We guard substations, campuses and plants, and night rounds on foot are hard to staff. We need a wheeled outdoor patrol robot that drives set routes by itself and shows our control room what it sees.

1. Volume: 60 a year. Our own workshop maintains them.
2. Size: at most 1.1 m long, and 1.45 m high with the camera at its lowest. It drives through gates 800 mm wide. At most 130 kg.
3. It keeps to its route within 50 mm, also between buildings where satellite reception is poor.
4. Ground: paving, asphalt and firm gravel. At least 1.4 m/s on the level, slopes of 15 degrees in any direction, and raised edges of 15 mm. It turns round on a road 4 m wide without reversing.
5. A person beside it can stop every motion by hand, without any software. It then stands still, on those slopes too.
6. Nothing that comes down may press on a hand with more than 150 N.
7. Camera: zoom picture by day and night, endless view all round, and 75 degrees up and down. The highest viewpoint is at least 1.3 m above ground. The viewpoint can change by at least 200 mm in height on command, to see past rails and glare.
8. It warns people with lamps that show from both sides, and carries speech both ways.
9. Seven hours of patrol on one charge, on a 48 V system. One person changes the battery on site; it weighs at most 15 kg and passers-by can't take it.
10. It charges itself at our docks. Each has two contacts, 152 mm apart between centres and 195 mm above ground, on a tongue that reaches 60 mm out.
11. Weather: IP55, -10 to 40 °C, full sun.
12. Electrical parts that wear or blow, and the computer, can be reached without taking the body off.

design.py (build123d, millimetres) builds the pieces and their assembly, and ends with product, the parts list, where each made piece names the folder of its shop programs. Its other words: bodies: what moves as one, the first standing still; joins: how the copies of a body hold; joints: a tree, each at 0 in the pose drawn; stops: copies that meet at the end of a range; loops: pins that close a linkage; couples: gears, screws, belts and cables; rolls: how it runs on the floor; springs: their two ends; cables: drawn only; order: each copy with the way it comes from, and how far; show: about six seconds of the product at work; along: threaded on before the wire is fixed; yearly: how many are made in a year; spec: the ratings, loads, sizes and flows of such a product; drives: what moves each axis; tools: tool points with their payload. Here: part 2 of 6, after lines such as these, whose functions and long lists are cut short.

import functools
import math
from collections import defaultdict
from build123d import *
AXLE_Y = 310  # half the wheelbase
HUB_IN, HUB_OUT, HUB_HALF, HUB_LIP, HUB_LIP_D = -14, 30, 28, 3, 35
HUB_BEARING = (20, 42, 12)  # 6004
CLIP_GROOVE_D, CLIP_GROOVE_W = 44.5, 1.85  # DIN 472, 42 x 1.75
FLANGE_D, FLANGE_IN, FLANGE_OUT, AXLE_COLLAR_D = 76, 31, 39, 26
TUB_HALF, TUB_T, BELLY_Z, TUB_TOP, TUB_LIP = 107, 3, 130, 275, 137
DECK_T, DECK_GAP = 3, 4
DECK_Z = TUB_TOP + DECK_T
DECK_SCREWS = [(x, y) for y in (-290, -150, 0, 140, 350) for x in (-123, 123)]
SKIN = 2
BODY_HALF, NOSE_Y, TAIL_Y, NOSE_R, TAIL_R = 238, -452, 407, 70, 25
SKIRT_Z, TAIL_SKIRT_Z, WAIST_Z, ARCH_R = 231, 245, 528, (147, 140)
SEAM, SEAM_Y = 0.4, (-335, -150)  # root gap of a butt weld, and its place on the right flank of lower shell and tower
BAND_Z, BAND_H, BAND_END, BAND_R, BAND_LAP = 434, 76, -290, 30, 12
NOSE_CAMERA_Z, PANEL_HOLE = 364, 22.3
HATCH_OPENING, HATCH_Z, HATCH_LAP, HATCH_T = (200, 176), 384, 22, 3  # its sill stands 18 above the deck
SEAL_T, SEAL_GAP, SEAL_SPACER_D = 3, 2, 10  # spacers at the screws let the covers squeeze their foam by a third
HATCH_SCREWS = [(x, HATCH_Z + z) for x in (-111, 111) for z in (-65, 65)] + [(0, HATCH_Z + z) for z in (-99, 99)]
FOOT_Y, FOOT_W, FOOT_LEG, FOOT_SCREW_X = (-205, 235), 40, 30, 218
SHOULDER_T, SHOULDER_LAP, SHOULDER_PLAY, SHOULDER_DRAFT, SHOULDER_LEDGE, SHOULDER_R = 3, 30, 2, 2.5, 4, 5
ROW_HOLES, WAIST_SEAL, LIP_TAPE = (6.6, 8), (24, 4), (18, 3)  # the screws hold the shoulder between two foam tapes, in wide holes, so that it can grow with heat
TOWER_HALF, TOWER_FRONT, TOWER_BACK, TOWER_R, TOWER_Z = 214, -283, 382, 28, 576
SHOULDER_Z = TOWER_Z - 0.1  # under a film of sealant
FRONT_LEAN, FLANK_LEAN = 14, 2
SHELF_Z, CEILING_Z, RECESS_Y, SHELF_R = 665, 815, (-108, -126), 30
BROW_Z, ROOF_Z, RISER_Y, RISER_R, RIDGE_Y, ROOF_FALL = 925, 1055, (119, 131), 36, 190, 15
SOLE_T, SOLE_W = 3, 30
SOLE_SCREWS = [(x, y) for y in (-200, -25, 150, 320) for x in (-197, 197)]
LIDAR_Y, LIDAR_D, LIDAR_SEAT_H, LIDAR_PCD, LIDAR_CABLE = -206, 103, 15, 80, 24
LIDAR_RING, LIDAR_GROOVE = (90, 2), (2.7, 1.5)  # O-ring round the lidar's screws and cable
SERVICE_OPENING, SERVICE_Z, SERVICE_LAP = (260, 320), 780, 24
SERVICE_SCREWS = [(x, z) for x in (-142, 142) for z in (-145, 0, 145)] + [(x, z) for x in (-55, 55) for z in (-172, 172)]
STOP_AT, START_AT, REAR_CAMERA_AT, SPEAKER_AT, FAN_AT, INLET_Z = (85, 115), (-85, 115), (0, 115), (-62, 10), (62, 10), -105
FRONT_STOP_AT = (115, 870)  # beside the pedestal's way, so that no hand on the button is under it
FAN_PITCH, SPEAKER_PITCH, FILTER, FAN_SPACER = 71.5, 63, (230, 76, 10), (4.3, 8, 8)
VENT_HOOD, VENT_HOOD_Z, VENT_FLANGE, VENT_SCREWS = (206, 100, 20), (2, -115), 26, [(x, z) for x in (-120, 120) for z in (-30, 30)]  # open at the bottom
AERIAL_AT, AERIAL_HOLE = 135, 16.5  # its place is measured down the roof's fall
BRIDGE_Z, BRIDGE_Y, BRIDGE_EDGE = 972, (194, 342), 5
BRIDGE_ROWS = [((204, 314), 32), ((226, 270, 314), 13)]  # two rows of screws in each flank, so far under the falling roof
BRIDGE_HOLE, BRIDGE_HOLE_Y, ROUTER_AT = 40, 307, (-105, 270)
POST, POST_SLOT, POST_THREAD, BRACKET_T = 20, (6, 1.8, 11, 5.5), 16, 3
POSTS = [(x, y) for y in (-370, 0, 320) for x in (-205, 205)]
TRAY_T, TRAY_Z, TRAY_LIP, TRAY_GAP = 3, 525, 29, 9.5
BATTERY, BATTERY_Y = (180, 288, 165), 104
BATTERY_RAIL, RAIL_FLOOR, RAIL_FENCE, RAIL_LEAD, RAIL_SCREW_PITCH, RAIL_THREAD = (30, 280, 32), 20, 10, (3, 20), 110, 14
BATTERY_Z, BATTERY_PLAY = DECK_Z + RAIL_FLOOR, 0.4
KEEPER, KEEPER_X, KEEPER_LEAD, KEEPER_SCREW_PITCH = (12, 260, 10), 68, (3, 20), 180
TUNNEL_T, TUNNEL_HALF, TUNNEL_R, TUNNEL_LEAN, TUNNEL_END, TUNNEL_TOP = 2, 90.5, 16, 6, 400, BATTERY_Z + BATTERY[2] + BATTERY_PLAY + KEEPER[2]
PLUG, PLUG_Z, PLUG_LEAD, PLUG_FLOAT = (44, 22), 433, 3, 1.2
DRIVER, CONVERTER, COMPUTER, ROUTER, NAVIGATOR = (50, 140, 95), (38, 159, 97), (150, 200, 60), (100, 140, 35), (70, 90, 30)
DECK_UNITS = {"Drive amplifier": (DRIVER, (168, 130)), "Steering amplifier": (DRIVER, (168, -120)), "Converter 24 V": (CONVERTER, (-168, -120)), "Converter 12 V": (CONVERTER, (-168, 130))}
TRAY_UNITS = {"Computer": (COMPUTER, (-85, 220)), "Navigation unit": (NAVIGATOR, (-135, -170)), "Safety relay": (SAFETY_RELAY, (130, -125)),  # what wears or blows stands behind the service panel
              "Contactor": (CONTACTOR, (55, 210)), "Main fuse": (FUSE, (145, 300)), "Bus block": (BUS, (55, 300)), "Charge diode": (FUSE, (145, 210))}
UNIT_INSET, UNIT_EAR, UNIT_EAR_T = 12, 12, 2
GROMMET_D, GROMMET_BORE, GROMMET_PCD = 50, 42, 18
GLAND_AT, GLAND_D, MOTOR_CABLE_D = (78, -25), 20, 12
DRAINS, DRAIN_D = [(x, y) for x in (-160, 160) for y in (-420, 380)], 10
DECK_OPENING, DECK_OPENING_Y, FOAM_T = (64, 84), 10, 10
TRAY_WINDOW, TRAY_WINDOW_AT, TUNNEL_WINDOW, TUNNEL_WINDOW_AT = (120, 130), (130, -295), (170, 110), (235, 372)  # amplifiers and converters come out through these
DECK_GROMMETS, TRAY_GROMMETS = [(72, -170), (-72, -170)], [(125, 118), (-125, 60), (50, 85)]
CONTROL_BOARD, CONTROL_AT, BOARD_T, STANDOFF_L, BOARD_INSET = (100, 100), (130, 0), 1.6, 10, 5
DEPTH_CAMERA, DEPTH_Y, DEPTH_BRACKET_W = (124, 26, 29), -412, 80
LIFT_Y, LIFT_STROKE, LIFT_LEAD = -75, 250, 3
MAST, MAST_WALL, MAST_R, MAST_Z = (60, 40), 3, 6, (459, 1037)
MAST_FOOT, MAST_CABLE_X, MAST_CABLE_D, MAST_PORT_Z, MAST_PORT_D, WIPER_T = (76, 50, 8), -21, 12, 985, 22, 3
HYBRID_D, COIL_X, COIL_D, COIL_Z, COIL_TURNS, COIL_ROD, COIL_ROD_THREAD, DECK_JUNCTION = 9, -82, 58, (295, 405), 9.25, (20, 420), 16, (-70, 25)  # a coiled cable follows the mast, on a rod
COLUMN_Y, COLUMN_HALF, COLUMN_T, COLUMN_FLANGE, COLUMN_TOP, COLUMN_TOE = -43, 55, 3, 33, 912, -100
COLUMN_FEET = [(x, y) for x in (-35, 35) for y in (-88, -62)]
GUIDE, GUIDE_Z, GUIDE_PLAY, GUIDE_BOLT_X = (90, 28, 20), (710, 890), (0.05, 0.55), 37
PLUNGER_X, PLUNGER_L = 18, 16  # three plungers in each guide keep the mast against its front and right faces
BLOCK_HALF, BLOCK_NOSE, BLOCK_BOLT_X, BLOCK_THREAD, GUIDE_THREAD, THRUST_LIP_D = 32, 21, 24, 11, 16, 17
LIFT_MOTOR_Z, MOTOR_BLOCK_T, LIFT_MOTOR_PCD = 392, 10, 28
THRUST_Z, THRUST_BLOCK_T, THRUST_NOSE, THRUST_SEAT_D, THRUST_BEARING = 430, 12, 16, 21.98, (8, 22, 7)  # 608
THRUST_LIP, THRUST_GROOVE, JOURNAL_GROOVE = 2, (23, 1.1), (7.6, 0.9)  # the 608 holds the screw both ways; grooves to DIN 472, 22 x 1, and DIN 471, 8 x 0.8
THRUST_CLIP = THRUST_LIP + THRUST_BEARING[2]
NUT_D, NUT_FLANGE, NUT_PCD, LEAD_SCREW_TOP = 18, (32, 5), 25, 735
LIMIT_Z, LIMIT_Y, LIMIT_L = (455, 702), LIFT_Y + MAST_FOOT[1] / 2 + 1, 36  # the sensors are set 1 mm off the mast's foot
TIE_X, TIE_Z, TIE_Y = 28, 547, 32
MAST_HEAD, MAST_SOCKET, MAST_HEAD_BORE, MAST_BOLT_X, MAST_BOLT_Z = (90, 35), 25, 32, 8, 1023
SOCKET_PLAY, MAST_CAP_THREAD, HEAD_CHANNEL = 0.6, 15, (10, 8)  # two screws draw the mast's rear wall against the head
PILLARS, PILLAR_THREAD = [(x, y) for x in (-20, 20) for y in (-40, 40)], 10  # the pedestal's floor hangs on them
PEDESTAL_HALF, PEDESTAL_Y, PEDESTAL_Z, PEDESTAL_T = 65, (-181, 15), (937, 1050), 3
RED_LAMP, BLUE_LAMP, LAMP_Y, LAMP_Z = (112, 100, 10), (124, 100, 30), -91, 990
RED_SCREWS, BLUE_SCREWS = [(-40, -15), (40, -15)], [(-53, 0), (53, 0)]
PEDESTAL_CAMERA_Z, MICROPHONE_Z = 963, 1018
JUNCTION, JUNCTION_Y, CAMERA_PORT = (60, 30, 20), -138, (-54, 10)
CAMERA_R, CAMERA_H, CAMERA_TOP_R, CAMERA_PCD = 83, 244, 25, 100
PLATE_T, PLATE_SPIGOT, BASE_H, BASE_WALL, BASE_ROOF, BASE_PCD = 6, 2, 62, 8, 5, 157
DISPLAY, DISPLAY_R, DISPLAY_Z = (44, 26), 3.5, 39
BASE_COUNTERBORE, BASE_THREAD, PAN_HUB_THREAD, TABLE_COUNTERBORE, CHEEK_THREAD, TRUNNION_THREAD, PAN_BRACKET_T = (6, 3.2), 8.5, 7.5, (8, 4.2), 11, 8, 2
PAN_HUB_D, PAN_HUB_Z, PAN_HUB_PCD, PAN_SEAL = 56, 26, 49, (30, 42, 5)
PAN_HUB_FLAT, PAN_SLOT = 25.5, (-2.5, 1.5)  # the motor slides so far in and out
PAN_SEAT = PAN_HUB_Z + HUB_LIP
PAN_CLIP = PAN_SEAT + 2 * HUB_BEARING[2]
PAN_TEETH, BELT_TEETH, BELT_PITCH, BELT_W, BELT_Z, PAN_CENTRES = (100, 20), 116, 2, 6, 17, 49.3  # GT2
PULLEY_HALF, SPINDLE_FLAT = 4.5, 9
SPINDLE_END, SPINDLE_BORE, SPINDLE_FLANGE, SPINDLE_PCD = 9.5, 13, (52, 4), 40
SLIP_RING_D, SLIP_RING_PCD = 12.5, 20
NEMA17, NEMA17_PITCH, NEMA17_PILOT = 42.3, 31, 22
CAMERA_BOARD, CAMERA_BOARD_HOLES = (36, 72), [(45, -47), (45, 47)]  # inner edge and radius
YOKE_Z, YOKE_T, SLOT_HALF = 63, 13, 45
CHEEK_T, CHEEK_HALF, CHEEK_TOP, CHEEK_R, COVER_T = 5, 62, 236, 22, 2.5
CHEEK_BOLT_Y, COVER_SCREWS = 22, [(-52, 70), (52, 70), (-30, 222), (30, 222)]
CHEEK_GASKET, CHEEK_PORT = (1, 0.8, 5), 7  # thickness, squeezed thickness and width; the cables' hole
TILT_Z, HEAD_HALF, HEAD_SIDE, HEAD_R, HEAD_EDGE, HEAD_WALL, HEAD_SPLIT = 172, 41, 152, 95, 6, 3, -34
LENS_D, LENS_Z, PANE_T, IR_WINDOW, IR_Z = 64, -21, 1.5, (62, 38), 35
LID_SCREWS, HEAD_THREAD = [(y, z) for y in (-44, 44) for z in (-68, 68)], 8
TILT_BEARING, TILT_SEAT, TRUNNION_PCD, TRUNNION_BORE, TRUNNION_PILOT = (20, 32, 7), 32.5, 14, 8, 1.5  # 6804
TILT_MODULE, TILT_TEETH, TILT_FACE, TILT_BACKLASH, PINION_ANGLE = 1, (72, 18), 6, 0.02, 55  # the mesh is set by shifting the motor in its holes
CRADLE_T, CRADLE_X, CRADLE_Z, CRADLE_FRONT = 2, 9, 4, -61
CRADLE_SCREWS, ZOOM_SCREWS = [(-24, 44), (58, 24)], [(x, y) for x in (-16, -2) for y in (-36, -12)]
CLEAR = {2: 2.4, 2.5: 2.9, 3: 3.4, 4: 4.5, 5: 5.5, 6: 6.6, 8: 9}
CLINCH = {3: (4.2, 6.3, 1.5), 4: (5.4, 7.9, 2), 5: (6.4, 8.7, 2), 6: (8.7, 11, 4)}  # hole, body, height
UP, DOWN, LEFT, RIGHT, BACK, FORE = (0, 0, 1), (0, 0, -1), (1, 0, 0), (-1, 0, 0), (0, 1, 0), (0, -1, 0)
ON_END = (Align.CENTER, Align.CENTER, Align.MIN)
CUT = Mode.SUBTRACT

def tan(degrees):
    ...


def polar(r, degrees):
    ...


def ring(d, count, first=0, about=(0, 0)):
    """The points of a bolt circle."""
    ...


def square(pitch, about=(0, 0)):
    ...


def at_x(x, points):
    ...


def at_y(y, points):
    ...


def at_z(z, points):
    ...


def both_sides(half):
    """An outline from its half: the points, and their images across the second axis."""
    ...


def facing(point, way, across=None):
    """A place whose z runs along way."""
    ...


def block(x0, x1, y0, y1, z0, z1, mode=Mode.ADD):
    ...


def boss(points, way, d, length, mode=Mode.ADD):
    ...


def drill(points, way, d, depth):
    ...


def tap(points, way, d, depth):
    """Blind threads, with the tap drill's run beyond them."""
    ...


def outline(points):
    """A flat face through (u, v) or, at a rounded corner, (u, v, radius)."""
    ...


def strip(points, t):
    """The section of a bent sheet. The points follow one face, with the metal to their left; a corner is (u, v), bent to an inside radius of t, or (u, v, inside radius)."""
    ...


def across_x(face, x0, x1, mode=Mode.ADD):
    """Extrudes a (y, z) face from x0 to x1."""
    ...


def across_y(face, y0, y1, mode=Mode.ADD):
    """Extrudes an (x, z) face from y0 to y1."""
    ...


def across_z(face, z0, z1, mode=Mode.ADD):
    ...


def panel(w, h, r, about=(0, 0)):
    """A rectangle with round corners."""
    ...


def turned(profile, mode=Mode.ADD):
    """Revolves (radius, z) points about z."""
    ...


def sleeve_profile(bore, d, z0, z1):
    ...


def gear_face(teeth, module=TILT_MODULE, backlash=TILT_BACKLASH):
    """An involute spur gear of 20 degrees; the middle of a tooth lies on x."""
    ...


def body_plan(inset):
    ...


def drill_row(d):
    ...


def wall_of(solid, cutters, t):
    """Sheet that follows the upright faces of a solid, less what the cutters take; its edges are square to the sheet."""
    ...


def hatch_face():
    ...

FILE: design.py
def make_battery_hatch():
    with BuildPart() as hatch:
        across_z(hatch_face(), 0, HATCH_T)
        drill([(x, z - HATCH_Z, 0) for x, z in HATCH_SCREWS], UP, CLEAR[5], HATCH_T)
    return hatch.part


def make_cover_seal(face, opening, screws):
    with BuildPart() as seal:
        across_z(face, 0, SEAL_T)
        across_z(opening, 0, SEAL_T, CUT)
        drill(at_z(0, screws), UP, SEAL_SPACER_D - 0.3, SEAL_T)  # it grips the spacers
    return seal.part


def make_hatch_seal():
    return make_cover_seal(hatch_face(), panel(*HATCH_OPENING, 6), [(x, z - HATCH_Z) for x, z in HATCH_SCREWS])


PAD_T = 20  # squeezed to 17, it keeps the battery on its plug


def make_battery_pad():
    with BuildPart() as pad:
        across_z(panel(150, 40, 5), 0, PAD_T)
    return pad.part


def tower_plan(inset):
    return panel(2 * (TOWER_HALF - inset), TOWER_BACK - TOWER_FRONT - 2 * inset, max(TOWER_R - inset, 10), (0, (TOWER_FRONT + TOWER_BACK) / 2))


@functools.cache
def shoulder_form(t):
    """The shoulder's outside (t = 0), or the room under a wall of t, which is also its forming tool. The wall is measured square to the steep flanks and to the gentle front."""
    inset, low, knee = SKIN + SHOULDER_PLAY + t, WAIST_Z - SHOULDER_LAP, WAIST_Z + SKIN - 0.7 * t
    steep, gentle = SHOULDER_LEDGE - 0.7 * t, SHOULDER_LEDGE - 0.2 * t
    top = outline(both_sides([(TOWER_HALF + steep, y, TOWER_R + SHOULDER_LEDGE - t) for y in (TOWER_FRONT - gentle, TOWER_BACK + steep)]))
    sections = [Pos(0, 0, low) * body_plan(inset), Pos(0, 0, knee) * body_plan(inset - 0.05 * t + (knee - low) * tan(SHOULDER_DRAFT)), Pos(0, 0, SHOULDER_Z - t) * top]
    form = Solid.make_loft([face.outer_wire() for face in sections], ruled=True)
    return form.fillet(SHOULDER_R - 0.7 * t, [edge for edge in form.edges() if abs(edge.tangent_at(0).Z) < 0.01 and edge.center().Z > low + 1])


def make_shoulder():
    with BuildPart() as shoulder:
        add(shoulder_form(0))
        add(shoulder_form(SHOULDER_T), mode=CUT)
        across_z(tower_plan(SOLE_W), TOWER_Z - 2 * SHOULDER_T, TOWER_Z + 1, CUT)
        drill(at_z(SHOULDER_Z, SOLE_SCREWS), DOWN, CLEAR[5], SHOULDER_T)
        drill_row(ROW_HOLES[1])
    return shoulder.part


def flank_x(z, inset=0):
    return TOWER_HALF - (z - TOWER_Z) * tan(FLANK_LEAN) - inset / math.cos(math.radians(FLANK_LEAN))


@functools.cache
def tower_form(inset=0, front_inset=0):
    """The tower before the recess and the roof line are cut."""
    top = ROOF_Z + 10
    front_y = lambda z: TOWER_FRONT + (z - TOWER_Z) * tan(FRONT_LEAN) + front_inset / math.cos(math.radians(FRONT_LEAN))
    with BuildPart() as form:
        across_y(outline(both_sides([(flank_x(z, inset), z) for z in (TOWER_Z, top)])), TOWER_FRONT - 1, TOWER_BACK - inset)
        across_x(outline([(front_y(TOWER_Z), TOWER_Z), (TOWER_BACK + 1, TOWER_Z), (TOWER_BACK + 1, top), (front_y(top), top)]), -TOWER_HALF - 1, TOWER_HALF + 1, Mode.INTERSECT)
        fillet([edge for edge in form.edges() if abs(edge.tangent_at(0).Z) > 0.5], TOWER_R - inset)
    return form.part


AHEAD, BEHIND = TOWER_FRONT - 20, TOWER_BACK + 20
RECESS_LINE = [(AHEAD, SHELF_Z), (RECESS_Y[0], SHELF_Z, SHELF_R), (RECESS_Y[1], CEILING_Z, SKIN), (AHEAD, CEILING_Z)]
ROOF_LINE = [(AHEAD, BROW_Z), (RISER_Y[0], BROW_Z, RISER_R), (RISER_Y[1], ROOF_Z, 2 * SKIN), (RIDGE_Y, ROOF_Z, 2 * SKIN), (BEHIND, ROOF_Z - (BEHIND - RIDGE_Y) * tan(ROOF_FALL))]
SKY_LINE = [*ROOF_LINE, (BEHIND, ROOF_Z + 50), (AHEAD, ROOF_Z + 50)]
AERIAL_PLACE = Pos(0, RIDGE_Y, ROOF_Z) * Rot(-ROOF_FALL, 0, 0) * Pos(0, AERIAL_AT, 0)
FRONT_WAY = Vector(0, -1, tan(FRONT_LEAN)).normalized()
FRONT_STOP = Vector(FRONT_STOP_AT[0], TOWER_FRONT + (FRONT_STOP_AT[1] - TOWER_Z) * tan(FRONT_LEAN), FRONT_STOP_AT[1])


def roof_z(y):
    return ROOF_Z - (y - RIDGE_Y) * tan(ROOF_FALL)


def flank_screws(inset):
    """The screws of the aerial bridge: (point, outward)."""
    ways = {side: Vector(side, 0, tan(FLANK_LEAN)).normalized() for side in (1, -1)}
    return [(Vector(side * flank_x(z), y, z) - way * inset, way) for side, way in ways.items() for row, drop in BRIDGE_ROWS for y in row for z in [roof_z(y) - drop]]


def make_tower_wall():
    with BuildPart() as openings:
        across_x(outline(RECESS_LINE), -TOWER_HALF - 1, TOWER_HALF + 1)
        across_x(outline(SKY_LINE), -TOWER_HALF - 1, TOWER_HALF + 1)
        block(-BODY_HALF, BODY_HALF, AHEAD, BEHIND, TOWER_Z - 1, TOWER_Z + 0.5)  # the sole stands proud of the wall
        block(-BODY_HALF, 1 - TOWER_HALF + TOWER_R, SEAM_Y[1], SEAM_Y[1] + SEAM, TOWER_Z - 1, ROOF_Z)
    with BuildPart() as wall:
        add(wall_of(tower_form(), [openings.part], SKIN))
        across_y(panel(*SERVICE_OPENING, 10, (0, SERVICE_Z)), TOWER_BACK - SKIN, TOWER_BACK, CUT)
        drill([(x, TOWER_BACK, SERVICE_Z + z) for x, z in SERVICE_SCREWS], FORE, CLINCH[4][0], SKIN)
        drill([FRONT_STOP - FRONT_WAY * (SKIN + 1)], FRONT_WAY, PANEL_HOLE, SKIN + 2)
        for point, way in flank_screws(SKIN + 1):
            drill([point], way, CLEAR[4], SKIN + 2)
    return wall.part


def inlay(line):
    """Sheet along a side line of the tower, trimmed to lie between its walls for welding."""
    with BuildPart() as air:
        across_x(outline(line), -TOWER_HALF - 1, TOWER_HALF + 1)
    room = tower_form(SKIN + 0.1, SKIN + 0.55)
    faces = [piece for face in air.faces() if abs(face.normal_at().X) < 0.5 and (kept := face.intersect(room)) for piece in kept.faces()]
    return Solid.thicken(Shell(faces), SKIN)


def make_recess_liner():
    with BuildPart() as liner:
        add(inlay(RECESS_LINE))
        drill(at_z(SHELF_Z, ring(LIDAR_PCD, 3, 90, (0, LIDAR_Y))), DOWN, CLEAR[4], SKIN)
        drill([(0, LIDAR_Y, SHELF_Z)], DOWN, LIDAR_CABLE, SKIN)
    return liner.part


def make_roof():
    with BuildPart() as roof:
        add(inlay(SKY_LINE))
        across_z(panel(MAST[0] + 4, MAST[1] + 4, MAST_R + 2, (0, LIFT_Y)), BROW_Z - SKIN, BROW_Z, CUT)
        with Locations(AERIAL_PLACE):
            drill([(0, 0, 0)], DOWN, AERIAL_HOLE, SKIN)
    return roof.part


def make_tower_sole():
    with BuildPart() as sole:
        lean = SOLE_T * tan(FRONT_LEAN)
        inset = SKIN + 0.2
        across_z(panel(2 * (TOWER_HALF - inset), TOWER_BACK - TOWER_FRONT - 2 * inset - lean, TOWER_R, (0, (TOWER_FRONT + lean + TOWER_BACK) / 2)), TOWER_Z, TOWER_Z + SOLE_T)
        across_z(tower_plan(SOLE_W), TOWER_Z, TOWER_Z + SOLE_T, CUT)
        drill(at_z(TOWER_Z, SOLE_SCREWS), UP, CLINCH[5][0], SOLE_T)
    return sole.part


def make_aerial_bridge():
    """It ties the flanks, and carries the router close under the aerial."""
    with BuildPart() as bridge:
        (y0, y1), inset, top = BRIDGE_Y, SKIN + 0.02, ROOF_Z
        across_y(strip([(-flank_x(top, inset), top), (-flank_x(BRIDGE_Z, inset), BRIDGE_Z), (flank_x(BRIDGE_Z, inset), BRIDGE_Z), (flank_x(top, inset), top)], SKIN), y0, y1)
        across_x(outline([(y0, roof_z(y0) - BRIDGE_EDGE), (y1, roof_z(y1) - BRIDGE_EDGE), (y1, top + 1), (y0, top + 1)]), -TOWER_HALF, TOWER_HALF, CUT)  # it clears the falling roof
        for point, way in flank_screws(2 * SKIN + 1):
            drill([point], way, CLINCH[4][0], SKIN + 2)
        drill([(0, BRIDGE_HOLE_Y, BRIDGE_Z)], UP, BRIDGE_HOLE, SKIN)
        drill(at_z(BRIDGE_Z, ear_screws(ROUTER, ROUTER_AT)), UP, CLINCH[4][0], SKIN)
    return bridge.part


def service_face():
    return panel(*[size + 2 * SERVICE_LAP for size in SERVICE_OPENING], 16)


def make_service_seal():
    return make_cover_seal(service_face(), panel(*SERVICE_OPENING, 10), SERVICE_SCREWS)


VENT_HOOD_SCREWS = [(x, middle + z) for middle in VENT_HOOD_Z for x, z in VENT_SCREWS]


def make_service_panel():
    """Seen from behind"""
    with BuildPart() as door:
        across_z(service_face(), 0, SKIN)
        drill(at_z(0, SERVICE_SCREWS + square(FAN_PITCH, FAN_AT)), UP, CLEAR[4], SKIN)
        drill(at_z(0, square(SPEAKER_PITCH, SPEAKER_AT)), UP, CLEAR[3], SKIN)
        drill(at_z(0, VENT_HOOD_SCREWS), UP, CLINCH[4][0], SKIN)
        drill(at_z(0, (STOP_AT, START_AT, REAR_CAMERA_AT)), UP, PANEL_HOLE, SKIN)
        with BuildSketch():
            with Locations(*[point for k in (1, 2, 3) for point in ring(18 * k, 6 * k, 0, SPEAKER_AT)]):
                Circle(2.5)
            for k in range(-4, 5):  # fan outlet
                with Locations((FAN_AT[0], FAN_AT[1] + 8 * k)):
                    SlotOverall(2 * round(math.sqrt(37**2 - (8 * k) ** 2)), 4)
            with Locations((0, INLET_Z)), GridLocations(70, 9, 3, 6):  # air inlet
                SlotOverall(60, 4)
        extrude(amount=SKIN, mode=CUT)
    return door.part


def make_vent_hood():
    """It keeps rain and jets off the slots. Its two top corners are welded shut"""
    with BuildPart() as hood:
        half, top, deep = VENT_HOOD[0] / 2, VENT_HOOD[1] / 2, VENT_HOOD[2]
        across_y(strip([(-half - VENT_FLANGE, 0), (-half, 0), (-half, deep), (half, deep), (half, 0), (half + VENT_FLANGE, 0)], SKIN), -top, top - 2 * SKIN)
        across_x(strip([(top - 10, deep), (top, deep), (top, 0)], SKIN), SKIN - half, half - SKIN)
        drill(at_z(0, VENT_SCREWS), UP, CLEAR[4], SKIN)
    return hood.part


def make_inlet_filter():
    with BuildPart() as mat:
        across_z(panel(*FILTER[:2], 5), 0, FILTER[2])
    return mat.part


def make_outlet_filter():
    """It keeps spray off the fan."""
    with BuildPart() as mat:
        across_z(panel(FAN_PITCH + 20, FAN_PITCH + 20, 5), 0, FILTER[2])
        drill(at_z(0, square(FAN_PITCH)), UP, FAN_SPACER[1] - 0.3, FILTER[2])  # it grips the fan's spacers
    return mat.part


LIDAR_SEAT_PROFILE = [(LIDAR_CABLE / 2, 0), (LIDAR_D / 2, 0), (LIDAR_D / 2, LIDAR_SEAT_H - 2), (LIDAR_D / 2 - 2, LIDAR_SEAT_H), (LIDAR_CABLE / 2, LIDAR_SEAT_H)]


def make_lidar_seat():
    with BuildPart() as seat:
        turned(LIDAR_SEAT_PROFILE)
        drill(at_z(0, ring(LIDAR_PCD, 3, 90)), UP, CLEAR[4], LIDAR_SEAT_H)
        turned(sleeve_profile(LIDAR_RING[0], LIDAR_RING[0] + 2 * LIDAR_GROOVE[0], LIDAR_SEAT_H - LIDAR_GROOVE[1], LIDAR_SEAT_H), CUT)
    return seat.part


def make_mast_wiper():
    with BuildPart() as wiper:
        across_z(panel(MAST[0] + 30, MAST[1] + 30, MAST_R + 6), 0, WIPER_T)
        across_z(panel(MAST[0] - 1, MAST[1] - 1, MAST_R), 0, WIPER_T, CUT)  # the mast stretches it
    return wiper.part


# ================================================================ Inner frame

def unit_screws(size, about=(0, 0)):
    """The tapped holes under a boxed unit: two in a narrow one, else four."""
    x, y = size[0] / 2 - UNIT_INSET, size[1] / 2 - UNIT_INSET
    return [(about[0] + u, about[1] + v) for u in ((-x, x) if size[0] > 80 else (0,)) for v in (-y, y)]


def ear_screws(size, about=(0, 0)):
    """The holes in the flanges of a unit that is screwed down from above."""
    return [(about[0] + u * (size[0] + UNIT_EAR) / 2, about[1] + v * (size[1] / 2 - UNIT_INSET)) for u in (-1, 1) for v in (-1, 1)]


def board_screws(about=(0, 0)):
    return [(about[0] + u * (CONTROL_BOARD[0] / 2 - BOARD_INSET), about[1] + v * (CONTROL_BOARD[1] / 2 - BOARD_INSET)) for u in (-1, 1) for v in (-1, 1)]


FOOT_SCREWS = [(side * FOOT_SCREW_X, y) for side in (1, -1) for y in FOOT_Y]
DEPTH_FEET = [(x, DEPTH_Y + 18) for x in (-25, 25)]
DEPTH_SCREWS = [(x, BAND_Z) for x in (-22.5, 22.5)]
RAIL_X, RAIL_MIDDLE = BATTERY[0] / 2 + BATTERY_PLAY + RAIL_FENCE - BATTERY_RAIL[0] / 2, BATTERY_Y + BATTERY[1] - BATTERY_RAIL[1] / 2
RAIL_SCREWS = [(side * RAIL_X, RAIL_MIDDLE + k * RAIL_SCREW_PITCH) for side in (1, -1) for k in (-1, 0, 1)]
KEEPER_SCREWS = [(side * KEEPER_X, RAIL_MIDDLE + k * KEEPER_SCREW_PITCH / 2) for side in (1, -1) for k in (-1, 1)]


def junction_screws(about=(0, 0)):
    return [(about[0] + side * (JUNCTION[0] / 2 - 10), about[1]) for side in (-1, 1)]


def make_deck():
    with BuildPart() as deck:
        across_z(body_plan(DECK_GAP), TUB_TOP, DECK_Z)
        across_z(panel(*DECK_OPENING, 4, (0, DECK_OPENING_Y - AXLE_Y)), TUB_TOP, DECK_Z, CUT)  # the steering motor and its plugs
        for points, d in ((DECK_SCREWS + POSTS + COLUMN_FEET + [(COIL_X, LIFT_Y)], CLEAR[6]), (FOOT_SCREWS + DEPTH_FEET, CLINCH[5][0]), (DECK_GROMMETS, GROMMET_D),
                          ([point for unit in DECK_UNITS.values() for point in unit_screws(*unit)] + junction_screws(DECK_JUNCTION), CLEAR[4]),
                          (RAIL_SCREWS, CLEAR[5]), ([GLAND_AT], GLAND_D + 0.3), (DRAINS, DRAIN_D)):
            drill(at_z(TUB_TOP, points), UP, d, DECK_T)
    return deck.part


def make_motor_collar():
    """Two of them close the deck round the steering motor."""
    with BuildPart() as collar:
        across_z(panel(DECK_OPENING[0] + 24, DECK_OPENING[1] + 24, 6, (0, DECK_OPENING_Y)), 0, FOAM_T)
        across_z(servo_section(STEER_SERVO, 1), 0, FOAM_T, CUT)
        block(-BODY_HALF, 0, -BODY_HALF, BODY_HALF, 0, FOAM_T, CUT)
    return collar.part


def make_grommet_plug():
    """It closes a grommet of the deck round three cables, which go in through the slits."""
    with BuildPart() as plug:
        boss([(0, 0, 0)], UP, GROMMET_BORE + 4, FOAM_T)
        with PolarLocations(GROMMET_PCD / 2, 3, 90):
            Cylinder(2, FOAM_T, align=ON_END, mode=CUT)
            Box(GROMMET_D / 2, 0.5, FOAM_T, align=(Align.MIN, Align.CENTER, Align.MIN), mode=CUT)
    return plug.part


def post_section():
    mouth, lip, wide, deep = POST_SLOT
    side = [(POST / 2, -POST / 2), (POST / 2, -mouth / 2), (POST / 2 - lip, -mouth / 2), (POST / 2 - lip, -wide / 2), (POST / 2 - lip - 1.2, -wide / 2), (POST / 2 - deep, -mouth / 2),
            (POST / 2 - deep, mouth / 2), (POST / 2 - lip - 1.2, wide / 2), (POST / 2 - lip, wide / 2), (POST / 2 - lip, mouth / 2), (POST / 2, mouth / 2)]
    return [(x * c - y * s, x * s + y * c) for c, s in ((1, 0), (0, 1), (-1, 0), (0, -1)) for x, y in side]


POST_L = TRAY_Z - TRAY_T - DECK_Z


def make_post():
    with BuildPart() as post:
        across_z(outline(post_section()), 0, POST_L)
        tap([(0, 0, 0)], UP, 6, POST_THREAD)
        tap([(0, 0, POST_L)], DOWN, 6, POST_THREAD)
    return post.part

def make_waist_tray():
    """It carries the computers, and its lips take the row of screws."""
    with BuildPart() as tray:
        half, front, rear, tail, bend = BODY_HALF - TRAY_GAP, NOSE_Y + TRAY_GAP, TAIL_Y - TAIL_R, TAIL_Y - TRAY_GAP, 2 * TRAY_T
        under, low, corner = TRAY_Z - TRAY_T, TRAY_Z - TRAY_LIP, (BODY_HALF - NOSE_R, NOSE_Y + NOSE_R)
        across_z(outline(both_sides([(corner[0], front + bend), (half - bend, corner[1]), (half - bend, rear), (corner[0], tail - bend)])), under, TRAY_Z)
        across_y(strip([(half, low), (half, TRAY_Z), (half - 4 * bend, TRAY_Z)], TRAY_T), corner[1], rear)
        mirror(about=Plane.YZ)
        across_x(strip([(front + 4 * bend, TRAY_Z), (front, TRAY_Z), (front, low)], TRAY_T), -corner[0], corner[0])
        across_x(strip([(tail, low), (tail, TRAY_Z), (tail - 4 * bend, TRAY_Z)], TRAY_T), -corner[0], corner[0])
        drill_row(CLINCH[5][0])
        across_z(panel(2 * COLUMN_HALF + 8, 122, 5, (0, LIFT_Y + 29)), under, TRAY_Z, CUT)  # the lift
        drill([(COIL_X, LIFT_Y, under)], UP, COIL_D + 3 * HYBRID_D, TRAY_T)
        for side in (-1, 1):
            across_z(panel(*TRAY_WINDOW, 10, (side * TRAY_WINDOW_AT[0], TRAY_WINDOW_AT[1])), under, TRAY_Z, CUT)
        for points, d in ((POSTS, CLEAR[6]), (TRAY_GROMMETS, GROMMET_D), (board_screws(CONTROL_AT), CLEAR[3]), ([(-TIE_X, TIE_Y), (TIE_X, TIE_Y)], CLINCH[5][0]),
                          ([point for unit in TRAY_UNITS.values() for point in ear_screws(*unit)], CLINCH[4][0])):
            drill(at_z(under, points), UP, d, TRAY_T)
    return tray.part


PLUG_SCREWS = [(-32, PLUG_Z), (32, PLUG_Z)]


def make_battery_tunnel():
    with BuildPart() as tunnel:
        t = TUNNEL_T
        half, top, start = TUNNEL_HALF, TUNNEL_TOP, BATTERY_Y + t
        foot = half + (top - DECK_Z) * tan(TUNNEL_LEAN)  # the walls lean to clear the rails
        across_y(strip([(-TUB_LIP, DECK_Z), (-foot, DECK_Z), (-half, top, TUNNEL_R), (half, top, TUNNEL_R), (foot, DECK_Z), (TUB_LIP, DECK_Z)], t), start, TUNNEL_END)
        across_x(strip([(BATTERY_Y, PLUG_Z - 25), (BATTERY_Y, top), (start + 20, top)], t), -50, 50)  # the stop that carries the plug
        drill(at_z(DECK_Z, [point for point in DECK_SCREWS if point[1] > BATTERY_Y]), UP, CLEAR[6], t)
        across_y(panel(PLUG[0] + 0.4, PLUG[1] + 0.4, 3, (0, PLUG_Z)), BATTERY_Y - t, BATTERY_Y, CUT)
        drill(at_z(top, KEEPER_SCREWS), UP, CLEAR[4], t)
        drill(at_y(BATTERY_Y, PLUG_SCREWS), FORE, CLINCH[4][0], t)
        y, z = TUNNEL_WINDOW_AT
        for side in (-1, 1):
            wall = facing((side * (half + (top - z) * tan(TUNNEL_LEAN)), y, z), (side, 0, tan(TUNNEL_LEAN)), BACK)
            extrude(wall * panel(*TUNNEL_WINDOW, 10), 2 * t, both=True, mode=CUT)
    return tunnel.part


def rail_fence():
    (w, length, _), (lead, run) = BATTERY_RAIL, RAIL_LEAD
    inside, end = w / 2 - RAIL_FENCE, length / 2
    return outline([(w / 2, -end), (w / 2, end), (inside + lead, end), (inside, end - run), (inside, run - end), (inside + lead, -end)])


def make_battery_rail():
    """The pack slides on its floor, and its fence leads the pack onto the plug."""
    with BuildPart() as rail:
        w, length, h = BATTERY_RAIL
        block(-w / 2, w / 2, -length / 2, length / 2, 0, RAIL_FLOOR)
        across_z(rail_fence(), RAIL_FLOOR, h)
        tap([(0, k * RAIL_SCREW_PITCH, 0) for k in (-1, 0, 1)], UP, 5, RAIL_THREAD)
    return rail.part


def make_battery_keeper():
    """It hangs under the tunnel's roof and holds the pack down."""
    with BuildPart() as keeper:
        (w, length, h), (lead, run) = KEEPER, KEEPER_LEAD
        across_x(outline(both_sides([(length / 2, 0), (length / 2, lead - h), (length / 2 - run, -h)])), -w / 2, w / 2)
        drill([(0, k * KEEPER_SCREW_PITCH / 2, 0) for k in (-1, 1)], DOWN, 4, h)
    return keeper.part


def make_depth_bracket():
    with BuildPart() as bracket:
        across_x(strip([(DEPTH_Y, BAND_Z + 15), (DEPTH_Y, DECK_Z), (DEPTH_Y + 30, DECK_Z)], BRACKET_T), -DEPTH_BRACKET_W / 2, DEPTH_BRACKET_W / 2)
        drill(at_z(DECK_Z, DEPTH_FEET), UP, CLEAR[5], BRACKET_T)
        drill(at_y(DEPTH_Y, DEPTH_SCREWS), BACK, CLEAR[4], BRACKET_T)
    return bracket.part


# ================================================================ Lift (its blocks are drawn about the mast's axis)

WEB = COLUMN_Y - LIFT_Y
GUIDE_BOLTS = [(side * GUIDE_BOLT_X, z + GUIDE[2] / 2) for z in GUIDE_Z for side in (-1, 1)]
BLOCK_BOLTS = [(side * BLOCK_BOLT_X, z) for z in (LIFT_MOTOR_Z + MOTOR_BLOCK_T / 2, THRUST_Z + THRUST_BLOCK_T / 2) for side in (-1, 1)]
PLUNGERS = [(side * PLUNGER_X, z + GUIDE[2] / 2) for z in GUIDE_Z for side in (-1, 1)]


def make_lift_column():
    with BuildPart() as column:
        t, rear = COLUMN_T, COLUMN_Y + COLUMN_FLANGE
        across_z(strip([(-COLUMN_HALF, rear), (-COLUMN_HALF, COLUMN_Y), (COLUMN_HALF, COLUMN_Y), (COLUMN_HALF, rear)], t), DECK_Z + 2 * t, COLUMN_TOP)
        across_x(strip([(COLUMN_TOE, DECK_Z), (COLUMN_Y + t, DECK_Z), (COLUMN_Y + t, DECK_Z + 30)], t), 3 * t - COLUMN_HALF, COLUMN_HALF - 3 * t)
        drill(at_z(DECK_Z, COLUMN_FEET), UP, CLINCH[6][0], t)
        for points, d in ((GUIDE_BOLTS, CLEAR[6]), (BLOCK_BOLTS, CLEAR[5]), (PLUNGERS, 10), ([(0, z) for z in LIMIT_Z], 8), ([(-TIE_X, TIE_Z), (TIE_X, TIE_Z)], CLINCH[5][0])):
            drill(at_y(COLUMN_Y, points), BACK, d, t)
    return column.part


def make_column_tie():
    with BuildPart() as tie:
        web = COLUMN_Y + COLUMN_T
        across_x(strip([(web, TIE_Z + 12), (web, TRAY_Z), (TIE_Y + 12, TRAY_Z)], BRACKET_T), -TIE_X - 14, TIE_X + 14)
        drill([(x, web, TIE_Z) for x in (-TIE_X, TIE_X)], BACK, CLEAR[5], BRACKET_T)
        drill([(x, TIE_Y, TRAY_Z) for x in (-TIE_X, TIE_X)], UP, CLEAR[5], BRACKET_T)
    return tie.part


def make_mast_guide():
    with BuildPart() as guide:
        width, front, t = GUIDE
        across_z(outline(both_sides([(width / 2, -front, 8), (width / 2, WEB)])), 0, t)
        across_z(panel(MAST[0] + sum(GUIDE_PLAY), MAST[1] + sum(GUIDE_PLAY), MAST_R, [(GUIDE_PLAY[1] - GUIDE_PLAY[0]) / 2] * 2), 0, t, CUT)
        drill([(x, 0, t / 2) for x in (-PLUNGER_X, PLUNGER_X)], BACK, 8, WEB)
        drill([(0, 0, t / 2)], LEFT, 8, width / 2)
        tap([(x, WEB, t / 2) for x in (-GUIDE_BOLT_X, GUIDE_BOLT_X)], FORE, 6, GUIDE_THREAD)
    return guide.part


def lift_block(nose, t):
    across_z(outline(both_sides([(nose, -nose, nose - 6), (nose, WEB - 18, 5.5), (BLOCK_HALF, WEB - 18, 3), (BLOCK_HALF, WEB)])), 0, t)
    tap([(x, WEB, t / 2) for x in (-BLOCK_BOLT_X, BLOCK_BOLT_X)], FORE, 5, BLOCK_THREAD)


def make_motor_block():
    with BuildPart() as mount:
        lift_block(BLOCK_NOSE, MOTOR_BLOCK_T)
        drill([(0, 0, 0)], UP, 22.1, MOTOR_BLOCK_T)
        drill(at_z(0, ring(LIFT_MOTOR_PCD, 4, 45)), UP, CLEAR[3], MOTOR_BLOCK_T)
    return mount.part


def make_thrust_block():
    with BuildPart() as mount:
        lift_block(THRUST_NOSE, THRUST_BLOCK_T)
        drill([(0, 0, THRUST_LIP)], UP, THRUST_SEAT_D, THRUST_BLOCK_T)  # 22 P7 for a 608
        drill([(0, 0, THRUST_CLIP)], UP, *THRUST_GROOVE)
        drill([(0, 0, 0)], UP, THRUST_LIP_D, THRUST_BLOCK_T)
    return mount.part


def make_mast():
    with BuildPart() as mast:
        across_z(panel(*MAST, MAST_R), *MAST_Z)
        across_z(panel(MAST[0] - 2 * MAST_WALL, MAST[1] - 2 * MAST_WALL, MAST_R - MAST_WALL), *MAST_Z, CUT)
        drill([(x, MAST[1] / 2, MAST_BOLT_Z) for x in (-MAST_BOLT_X, MAST_BOLT_X)], FORE, CLEAR[6], MAST_WALL)
        drill([(0, MAST[1] / 2, MAST_PORT_Z)], FORE, MAST_PORT_D, MAST_WALL)  # M22 x 1 for the cable's socket
    return mast.part


def make_mast_foot():
    with BuildPart() as foot:
        t = MAST_FOOT[2]
        across_z(panel(*MAST_FOOT[:2], 5), 0, t)
        drill([(0, 0, 0)], UP, NUT_D + 0.1, t)
        drill(at_z(0, ring(NUT_PCD, 4, 45)), UP, 3, t)
        drill([(MAST_CABLE_X, 0, 0)], UP, MAST_CABLE_D, t)
    return foot.part


MAST_HEAD_BOLT_Z = MAST_BOLT_Z - (MAST_Z[1] - MAST_SOCKET)


def mast_socket():
    return panel(MAST[0] + SOCKET_PLAY, MAST[1] + SOCKET_PLAY, MAST_R, (0, -SOCKET_PLAY / 2))


def head_channel():
    return panel(HEAD_CHANNEL[0], MAST_HEAD[0] / 2 + 10, 4, (0, -MAST_HEAD[0] / 4 - 5))


def make_mast_head():
    with BuildPart() as head:
        side, t = MAST_HEAD
        across_z(panel(side, side, 6), 0, t)
        across_z(mast_socket(), 0, MAST_SOCKET, CUT)
        drill([(0, 0, 0)], UP, MAST_HEAD_BORE, t)
        across_z(head_channel(), t - HEAD_CHANNEL[1], t, CUT)  # the slip ring's lead
        drill(at_z(0, ring(CAMERA_PCD, 4, 45)), UP, CLEAR[6], t)
        drill([(x, side / 2, MAST_HEAD_BOLT_Z) for x in (-MAST_BOLT_X, MAST_BOLT_X)], FORE, CLEAR[6], side / 2)
        tap(at_z(0, PILLARS), UP, 4, PILLAR_THREAD)
    return head.part


MAST_CAP = [size - 2 * MAST_WALL - 0.2 for size in MAST]


def make_mast_cap():
    """Bonded into the mast, it seals the top and takes the head's screws."""
    with BuildPart() as cap:
        across_z(panel(*MAST_CAP, MAST_R - MAST_WALL), 0, MAST_SOCKET)
        tap([(x, MAST_CAP[1] / 2, MAST_HEAD_BOLT_Z) for x in (-MAST_BOLT_X, MAST_BOLT_X)], FORE, 6, MAST_CAP_THREAD)
    return cap.part


def make_cable_rod():
    with BuildPart() as rod:
        boss([(0, 0, 0)], UP, *COIL_ROD)
        tap([(0, 0, 0)], UP, 6, COIL_ROD_THREAD)
    return rod.part


# ================================================================ Pedestal (drawn where it lies in the robot)

def make_pedestal_saddle():
    with BuildPart() as saddle:
        (front, back), (low, top), t = PEDESTAL_Y, PEDESTAL_Z, PEDESTAL_T
        across_x(strip([(back, low), (back, top), (front, top), (front, low)], t), t - PEDESTAL_HALF, PEDESTAL_HALF - t)
        drill([(0, LIFT_Y, top)], DOWN, 34, t)
        drill([(0, LIFT_Y + CAMERA_PORT[0], top)], DOWN, CAMERA_PORT[1], t)
        drill(at_z(top, ring(CAMERA_PCD, 4, 45, (0, LIFT_Y))), DOWN, CLEAR[6], t)
        drill([(0, front, PEDESTAL_CAMERA_Z)], BACK, PANEL_HOLE, t)
        drill([(6.5 * i, front, MICROPHONE_Z + 6.5 * k) for k in (-1, 0, 1) for i in range(-2, 3)], BACK, 3, t)
        across_y(panel(84, 86, 6, (0, LAMP_Z)), back - t, back, CUT)  # the mast's bolts and plug are reached through here, behind the blue lamp
        drill([(x, back, LAMP_Z + z) for x, z in BLUE_SCREWS], FORE, CLINCH[4][0], t)
    return saddle.part


def make_pedestal_side():
    with BuildPart() as side:
        (front, back), (low, top), t = PEDESTAL_Y, PEDESTAL_Z, PEDESTAL_T
        across_x(outline([(front, low), (back, low), (back, top, 2 * t), (front, top, 2 * t)]), -t / 2, t / 2)
        drill([(-t / 2, LAMP_Y + y, LAMP_Z + z) for y, z in RED_SCREWS], LEFT, CLEAR[4], t)
        drill([(-t / 2, LAMP_Y, LAMP_Z)], LEFT, 12, t)
    return side.part


PEDESTAL_FLOOR_Z, PILLAR_L = PEDESTAL_Z[0] - SKIN, MAST_Z[1] - MAST_SOCKET - PEDESTAL_Z[0]
FLOOR_SCREWS, EDGE_LEAD = [(x, LIFT_Y + y) for x, y in PILLARS], (-PEDESTAL_HALF + 9, JUNCTION_Y)


def pedestal_plan(inset):
    return panel(2 * (PEDESTAL_HALF - inset), PEDESTAL_Y[1] - PEDESTAL_Y[0] - 2 * inset, 1, (0, sum(PEDESTAL_Y) / 2))


def make_pedestal_floor():
    with BuildPart() as floor:
        across_z(pedestal_plan(0), PEDESTAL_FLOOR_Z, PEDESTAL_Z[0])
        across_z(panel(MAST[0] + 4, MAST[1] + 4, MAST_R + 2, (0, LIFT_Y)), PEDESTAL_FLOOR_Z, PEDESTAL_Z[0], CUT)
        drill(at_z(PEDESTAL_FLOOR_Z, FLOOR_SCREWS + junction_screws((0, JUNCTION_Y))), UP, CLEAR[4], SKIN)
        drill([(*EDGE_LEAD, PEDESTAL_FLOOR_Z)], UP, 4, SKIN)
    return floor.part


# ================================================================ Camera base and yoke (about the pan axis, z = 0 on the pedestal)

BASE_BORE = 2 * (CAMERA_R - BASE_WALL)
PLATE_PROFILE = [(SLIP_RING_D / 2 + 0.25, 0), (CAMERA_R - 1, 0), (CAMERA_R, 1), (CAMERA_R, PLATE_T), (BASE_BORE / 2 - 0.05, PLATE_T), (BASE_BORE / 2 - 0.05, PLATE_T + PLATE_SPIGOT - 0.5),
                 (BASE_BORE / 2 - 0.55, PLATE_T + PLATE_SPIGOT), (SLIP_RING_D / 2 + 0.25, PLATE_T + PLATE_SPIGOT)]
FLOOR_Z = PLATE_T + PLATE_SPIGOT
BASE_SCREWS, PAN_BRACKET_SCREWS, SLIP_RING_SCREWS = ring(BASE_PCD, 4, 45), ring(PAN_HUB_PCD, 3, 30), ring(SLIP_RING_PCD, 3, 90)


def make_camera_floor():
    with BuildPart() as floor:
        turned(PLATE_PROFILE)
        drill(at_z(0, ring(CAMERA_PCD, 4, 45)), UP, 6, FLOOR_Z)
        drill(at_z(0, SLIP_RING_SCREWS), UP, 2.5, FLOOR_Z)
        drill([(0, CAMERA_PORT[0], 0)], UP, CAMERA_PORT[1], FLOOR_Z)
        drill(at_z(0, CAMERA_BOARD_HOLES), UP, 3, FLOOR_Z)
        drill(at_z(0, BASE_SCREWS), UP, CLEAR[3], PLATE_T)
        drill(at_z(0, BASE_SCREWS), UP, *BASE_COUNTERBORE)
    return floor.part


BASE_OUTSIDE = [(CAMERA_R, PLATE_T), (CAMERA_R, BASE_H - 1), (CAMERA_R - 1, BASE_H)]
BASE_SEAT = [(HUB_BEARING[1] / 2 + 0.5, BASE_H), (HUB_BEARING[1] / 2, BASE_H - 0.5), (HUB_BEARING[1] / 2, PAN_SEAT), (HUB_LIP_D / 2, PAN_SEAT), (HUB_LIP_D / 2, PAN_HUB_Z)]


def make_camera_base():
    with BuildPart() as base:
        turned([*BASE_OUTSIDE, *BASE_SEAT, (PAN_HUB_D / 2, PAN_HUB_Z), (PAN_HUB_D / 2, BASE_H - BASE_ROOF), (BASE_BORE / 2, BASE_H - BASE_ROOF), (BASE_BORE / 2, PLATE_T)])
        block(-PAN_HUB_D / 2, PAN_HUB_D / 2, PAN_HUB_FLAT, PAN_HUB_D / 2, PAN_HUB_Z, BASE_H - BASE_ROOF, CUT)
        drill([(0, 0, PAN_CLIP)], UP, CLIP_GROOVE_D, CLIP_GROOVE_W)
        tap(at_z(PLATE_T, BASE_SCREWS), UP, 3, BASE_THREAD)
        tap(at_z(PAN_HUB_Z, PAN_BRACKET_SCREWS), UP, 3, PAN_HUB_THREAD)
        across_y(panel(*DISPLAY, DISPLAY_R, (0, DISPLAY_Z)), -CAMERA_R, BASE_WALL + 6 - CAMERA_R, CUT)
    return base.part


SPINDLE_CLIP = (19, 1.3)  # groove to DIN 471, 20 x 1.2
SPINDLE_GROOVE, SPINDLE_FLAT_L = BELT_Z - PULLEY_HALF - SPINDLE_CLIP[1], PAN_SEAT - 1 - SPINDLE_END
SPINDLE_OUTSIDE = [(9.4, SPINDLE_END), (10, SPINDLE_END + 0.6), (10, PAN_CLIP), (AXLE_COLLAR_D / 2, PAN_CLIP), (AXLE_COLLAR_D / 2, PAN_CLIP + 1.5), (PAN_SEAL[0] / 2, PAN_CLIP + 3.5), (PAN_SEAL[0] / 2, YOKE_Z),
                   (SPINDLE_FLANGE[0] / 2 - 0.03, YOKE_Z), (SPINDLE_FLANGE[0] / 2 - 0.03, YOKE_Z + SPINDLE_FLANGE[1])]


def make_pan_spindle():
    with BuildPart() as spindle:
        turned([(SPINDLE_BORE / 2, SPINDLE_END), *SPINDLE_OUTSIDE, (SPINDLE_BORE / 2, YOKE_Z + SPINDLE_FLANGE[1])])
        turned(sleeve_profile(SPINDLE_CLIP[0], 22, SPINDLE_GROOVE, SPINDLE_GROOVE + SPINDLE_CLIP[1]), CUT)
        block(SPINDLE_FLAT, 12, -6, 6, SPINDLE_END, SPINDLE_END + SPINDLE_FLAT_L, CUT)  # drives the pulley
        drill(at_z(YOKE_Z, ring(SPINDLE_PCD, 4, 45)), UP, 4, SPINDLE_FLANGE[1])
    return spindle.part


def make_pan_bracket():
    with BuildPart() as bracket:
        far = PAN_CENTRES + NEMA17 / 2 + PAN_SLOT[1]
        across_z(outline(both_sides([(30, -30, 18), (30, 20, 10), (NEMA17 / 2, 32, 10), (NEMA17 / 2, far, 6)])), 0, PAN_BRACKET_T)
        drill([(0, 0, 0)], UP, HUB_LIP_D, PAN_BRACKET_T)
        drill(at_z(0, PAN_BRACKET_SCREWS), UP, CLEAR[3], PAN_BRACKET_T)
        with BuildSketch():  # slots, to tighten the belt
            middle, run = (0, PAN_CENTRES + sum(PAN_SLOT) / 2), PAN_SLOT[1] - PAN_SLOT[0]
            with Locations(middle):
                SlotCenterToCenter(run, NEMA17_PILOT + 0.3, 90)
            with Locations(*square(NEMA17_PITCH, middle)):
                SlotCenterToCenter(run, CLEAR[3], 90)
        extrude(amount=PAN_BRACKET_T, mode=CUT)
    return bracket.part


CHEEK_BOLTS = [(y, YOKE_Z + YOKE_T / 2) for y in (-CHEEK_BOLT_Y, CHEEK_BOLT_Y)]
CHANNEL_D, CHANNEL_Z, CHANNEL_WELL = 6.5, YOKE_Z + 8.2, 11.5  # the head's cables run in a drilled way, dry from the spindle to the right cheek


def make_turntable():
    with BuildPart() as table:
        top = YOKE_Z + YOKE_T
        boss([(0, 0, YOKE_Z)], UP, 2 * CAMERA_R, YOKE_T)
        block(-SLOT_HALF, SLOT_HALF, -CAMERA_R, CAMERA_R, YOKE_Z, top, Mode.INTERSECT)
        drill([(0, 0, YOKE_Z)], UP, *SPINDLE_FLANGE)
        drill([(0, 0, YOKE_Z)], UP, SPINDLE_BORE, CHANNEL_WELL)
        drill([(0, 0, CHANNEL_Z)], RIGHT, CHANNEL_D, SLOT_HALF)
        drill(at_z(top, ring(SPINDLE_PCD, 4, 45)), DOWN, CLEAR[4], YOKE_T)
        drill(at_z(top, ring(SPINDLE_PCD, 4, 45)), DOWN, *TABLE_COUNTERBORE)
        for side in (-1, 1):
            tap(at_x(side * SLOT_HALF, CHEEK_BOLTS), (-side, 0, 0), 4, CHEEK_THREAD)
    return table.part


def cheek_face(play):
    return outline(both_sides([(CHEEK_HALF + play, YOKE_Z), (CHEEK_HALF + play, CHEEK_TOP + play, CHEEK_R + play)]))


TRUNNION_SCREWS = ring(TRUNNION_PCD, 3, 90)


def make_cheek_plate():
    with BuildPart() as cheek:
        across_x(cheek_face(0), SLOT_HALF, SLOT_HALF + CHEEK_T)
        drill([(SLOT_HALF, 0, CHANNEL_Z)], LEFT, CHEEK_PORT, CHEEK_T)
        drill([(SLOT_HALF, 0, TILT_Z)], LEFT, TILT_BEARING[0], TRUNNION_PILOT)
        drill([(SLOT_HALF, 0, TILT_Z)], LEFT, TRUNNION_BORE, CHEEK_T)
        drill([(SLOT_HALF, y, TILT_Z + z) for y, z in TRUNNION_SCREWS], LEFT, CLEAR[3], CHEEK_T)
        drill(at_x(SLOT_HALF, CHEEK_BOLTS), LEFT, CLEAR[4], CHEEK_T)
        drill(at_x(SLOT_HALF, COVER_SCREWS), LEFT, 3, CHEEK_T)
    return cheek.part


def yoke_profile(inset):
    return [(0, YOKE_Z + inset), (CAMERA_R - inset, YOKE_Z + inset), (CAMERA_R - inset, CAMERA_H - inset, CAMERA_TOP_R - inset), (0, CAMERA_H - inset)]


def make_cheek_gasket():
    seat, (t, _, wide) = SLOT_HALF + CHEEK_T, CHEEK_GASKET
    with BuildPart() as gasket:
        across_x(cheek_face(0), seat, seat + t)
        low, top, half = YOKE_Z + 2.5, CHEEK_TOP - wide, CHEEK_HALF - wide
        (y0, z0), (y1, z1) = COVER_SCREWS[1::2]
        across_x(outline(both_sides([(y0 - wide, low, 2), (y0 - wide, z0 + wide, 3), (half, z0 + wide, 2), (half, z1 - wide, 8), (y1 - wide, z1 - wide, 3), (y1 - wide, top, 3)])), seat, seat + t, CUT)
        drill(at_x(seat, COVER_SCREWS), LEFT, CLEAR[3], t)
    return gasket.part


def make_cheek_cover():
    seat = SLOT_HALF + CHEEK_T + CHEEK_GASKET[1]
    with BuildPart() as room:
        turned(yoke_profile(COVER_T))
        block(-CAMERA_R, seat - 1, -CAMERA_R, CAMERA_R, 0, CAMERA_H, CUT)
        across_x(outline(both_sides([(CHEEK_HALF - 2, YOKE_Z), (CHEEK_HALF - 2, CHEEK_TOP - 2, CHEEK_R - 2)])), 0, CAMERA_R, Mode.INTERSECT)
        drill(at_x(0, COVER_SCREWS), LEFT, 11, CAMERA_R)  # screw bosses
    with BuildPart() as cover:
        turned(yoke_profile(0))
        block(-CAMERA_R, SLOT_HALF + 0.2, -CAMERA_R, CAMERA_R, 0, CAMERA_H, CUT)
        across_x(cheek_face(0.4), 0, seat, CUT)
        add(room.part, mode=CUT)
        drill(at_x(seat, COVER_SCREWS), LEFT, CLEAR[3], CAMERA_R)
        drill(at_x(SLOT_HALF + CHEEK_T + 4, COVER_SCREWS), LEFT, 6.4, CAMERA_R)
        drill(at_x(seat, CHEEK_BOLTS), LEFT, 9, 5)  # clears the plate's bolts
    return cover.part


# ================================================================ Camera head (about the tilt axis, x)

FACE_Y = -HEAD_SIDE / 2
PINION_AT = polar(TILT_MODULE * sum(TILT_TEETH) / 2, PINION_ANGLE)
TILT_SEAT_D, TILT_BOSS_D, TILT_LIP_D, LID_COUNTERBORE = TILT_BEARING[1] + 0.03, 40, 27, (6.5, 3.5)  # the bearings are bonded in
CRADLE_SEAT, HEAD_FLOOR, WINDOW_LAP = CRADLE_X + CRADLE_T, HEAD_HALF - HEAD_WALL, 3


def head_side():
    with BuildSketch() as side:
        Circle(HEAD_R)
        Rectangle(HEAD_SIDE, HEAD_SIDE, mode=Mode.INTERSECT)
        fillet(side.vertices(), 16)
    return side.face()


def head_room(ledges=False):
    """The pocket, between the lands of the lid's screws; the cradle stands on two ledges, through which its heat goes to the case."""
    wall, land, r = HEAD_SIDE / 2 - HEAD_WALL, LID_SCREWS[-1][1] - 5, 9.5
    quarter = [(wall, 55, r), (66, land, r), (31, land, r), (20, wall, r)]
    top, bottom = both_sides(quarter), both_sides([(-y, -z, r) for y, z, r in quarter])
    if ledges:
        (y, z), (rear_y, rear_z) = CRADLE_SCREWS
        rear = [(wall, rear_z - 10, r), (rear_y - 8, rear_z - 10, 8), (rear_y - 8, rear_z + 10, 8), (wall, rear_z + 10, r)]
        top = [*rear, *quarter, (y + 10, wall, r), (y + 10, z - 8, 8), (y - 10, z - 8, 8), (y - 10, land, r), *top[-2:]]
    return outline(top + bottom)


def ir_face(inset):
    (w, h) = IR_WINDOW
    return outline(both_sides([(w / 2 - inset, IR_Z - h / 2 + inset, 4), (w / 2 - inset, IR_Z + h / 2 - inset, 18 - inset)]))


def bearing_seat(side):
    boss([(side * TILT_SEAT, 0, 0)], (side, 0, 0), TILT_BOSS_D, HEAD_FLOOR - TILT_SEAT)
    drill([(side * TILT_SEAT, 0, 0)], (side, 0, 0), TILT_SEAT_D, TILT_BEARING[2])
    drill([(side * TILT_SEAT, 0, 0)], (side, 0, 0), TILT_LIP_D, HEAD_HALF - TILT_SEAT)


def make_head_case():
    with BuildPart() as case:
        across_x(head_side(), HEAD_SPLIT, HEAD_HALF)
        fillet(case.edges().group_by(Axis.X)[-1], HEAD_EDGE)
        across_x(head_room(), HEAD_SPLIT, CRADLE_SEAT, CUT)
        across_x(head_room(ledges=True), CRADLE_SEAT, HEAD_FLOOR, CUT)
        bearing_seat(1)
        tap(at_x(CRADLE_SEAT, CRADLE_SCREWS) + at_x(HEAD_SPLIT, LID_SCREWS), LEFT, 3, HEAD_THREAD)
        drill([(0, FACE_Y, LENS_Z)], BACK, LENS_D + 0.6, PANE_T)
        drill([(0, FACE_Y, LENS_Z)], BACK, LENS_D - 2 * WINDOW_LAP, HEAD_WALL)
        across_y(ir_face(-0.3), FACE_Y, FACE_Y + PANE_T, CUT)
        across_y(ir_face(WINDOW_LAP), FACE_Y, FACE_Y + HEAD_WALL, CUT)
    return case.part


def make_head_lid():
    with BuildPart() as lid:
        across_x(head_side(), -HEAD_HALF, HEAD_SPLIT)
        fillet(lid.edges().group_by(Axis.X)[0], HEAD_EDGE)
        across_x(head_room(), -HEAD_FLOOR, HEAD_SPLIT, CUT)
        bearing_seat(-1)
        drill(at_x(-HEAD_HALF, LID_SCREWS), LEFT, CLEAR[3], HEAD_HALF)
        drill(at_x(-HEAD_HALF, LID_SCREWS), LEFT, *LID_COUNTERBORE)
    return lid.part


def make_infrared_window():
    with BuildPart() as window:
        across_y(ir_face(0), FACE_Y, FACE_Y + PANE_T)
    return window.part


TRUNNION_END = SLOT_HALF + TRUNNION_PILOT
WHEEL_FACE = (TILT_SEAT - 1 - TILT_FACE, TILT_SEAT - 1)


def trunnion_profile(start, d):
    """Along z, outward: flange or gear blank, collar, bearing journal, and the pilot in the cheek."""
    r = TILT_BEARING[0] / 2
    return [(TRUNNION_BORE / 2, start), (d / 2, start), (d / 2, WHEEL_FACE[1]), (r + 1.7, WHEEL_FACE[1]), (r + 1.7, TILT_SEAT), (r, TILT_SEAT), (r, TRUNNION_END - 0.5), (r - 0.5, TRUNNION_END), (TRUNNION_BORE / 2, TRUNNION_END)]


WHEEL_PROFILE = trunnion_profile(WHEEL_FACE[0], TILT_MODULE * (TILT_TEETH[0] + 2))
TRUNNION_PROFILE = trunnion_profile(WHEEL_FACE[1] - 1.5, 26)


def make_tilt_wheel():
    """It stands still in the left cheek; the pinion walks round it."""
    with BuildPart() as wheel:
        turned(trunnion_profile(WHEEL_FACE[0], 40))
        across_z(gear_face(TILT_TEETH[0]), *WHEEL_FACE)
        drill([(0, 0, 0)], UP, TRUNNION_BORE, TRUNNION_END)
        tap(at_z(TRUNNION_END, TRUNNION_SCREWS), DOWN, 3, TRUNNION_THREAD)
    return wheel.part


def make_idle_trunnion():
    with BuildPart() as trunnion:
        turned(TRUNNION_PROFILE)
        tap(at_z(TRUNNION_END, TRUNNION_SCREWS), DOWN, 3, TRUNNION_THREAD)
    return trunnion.part


PINION_HUB, PINION_W, PINION_BORE = (14, 8), TILT_FACE + 1, 5
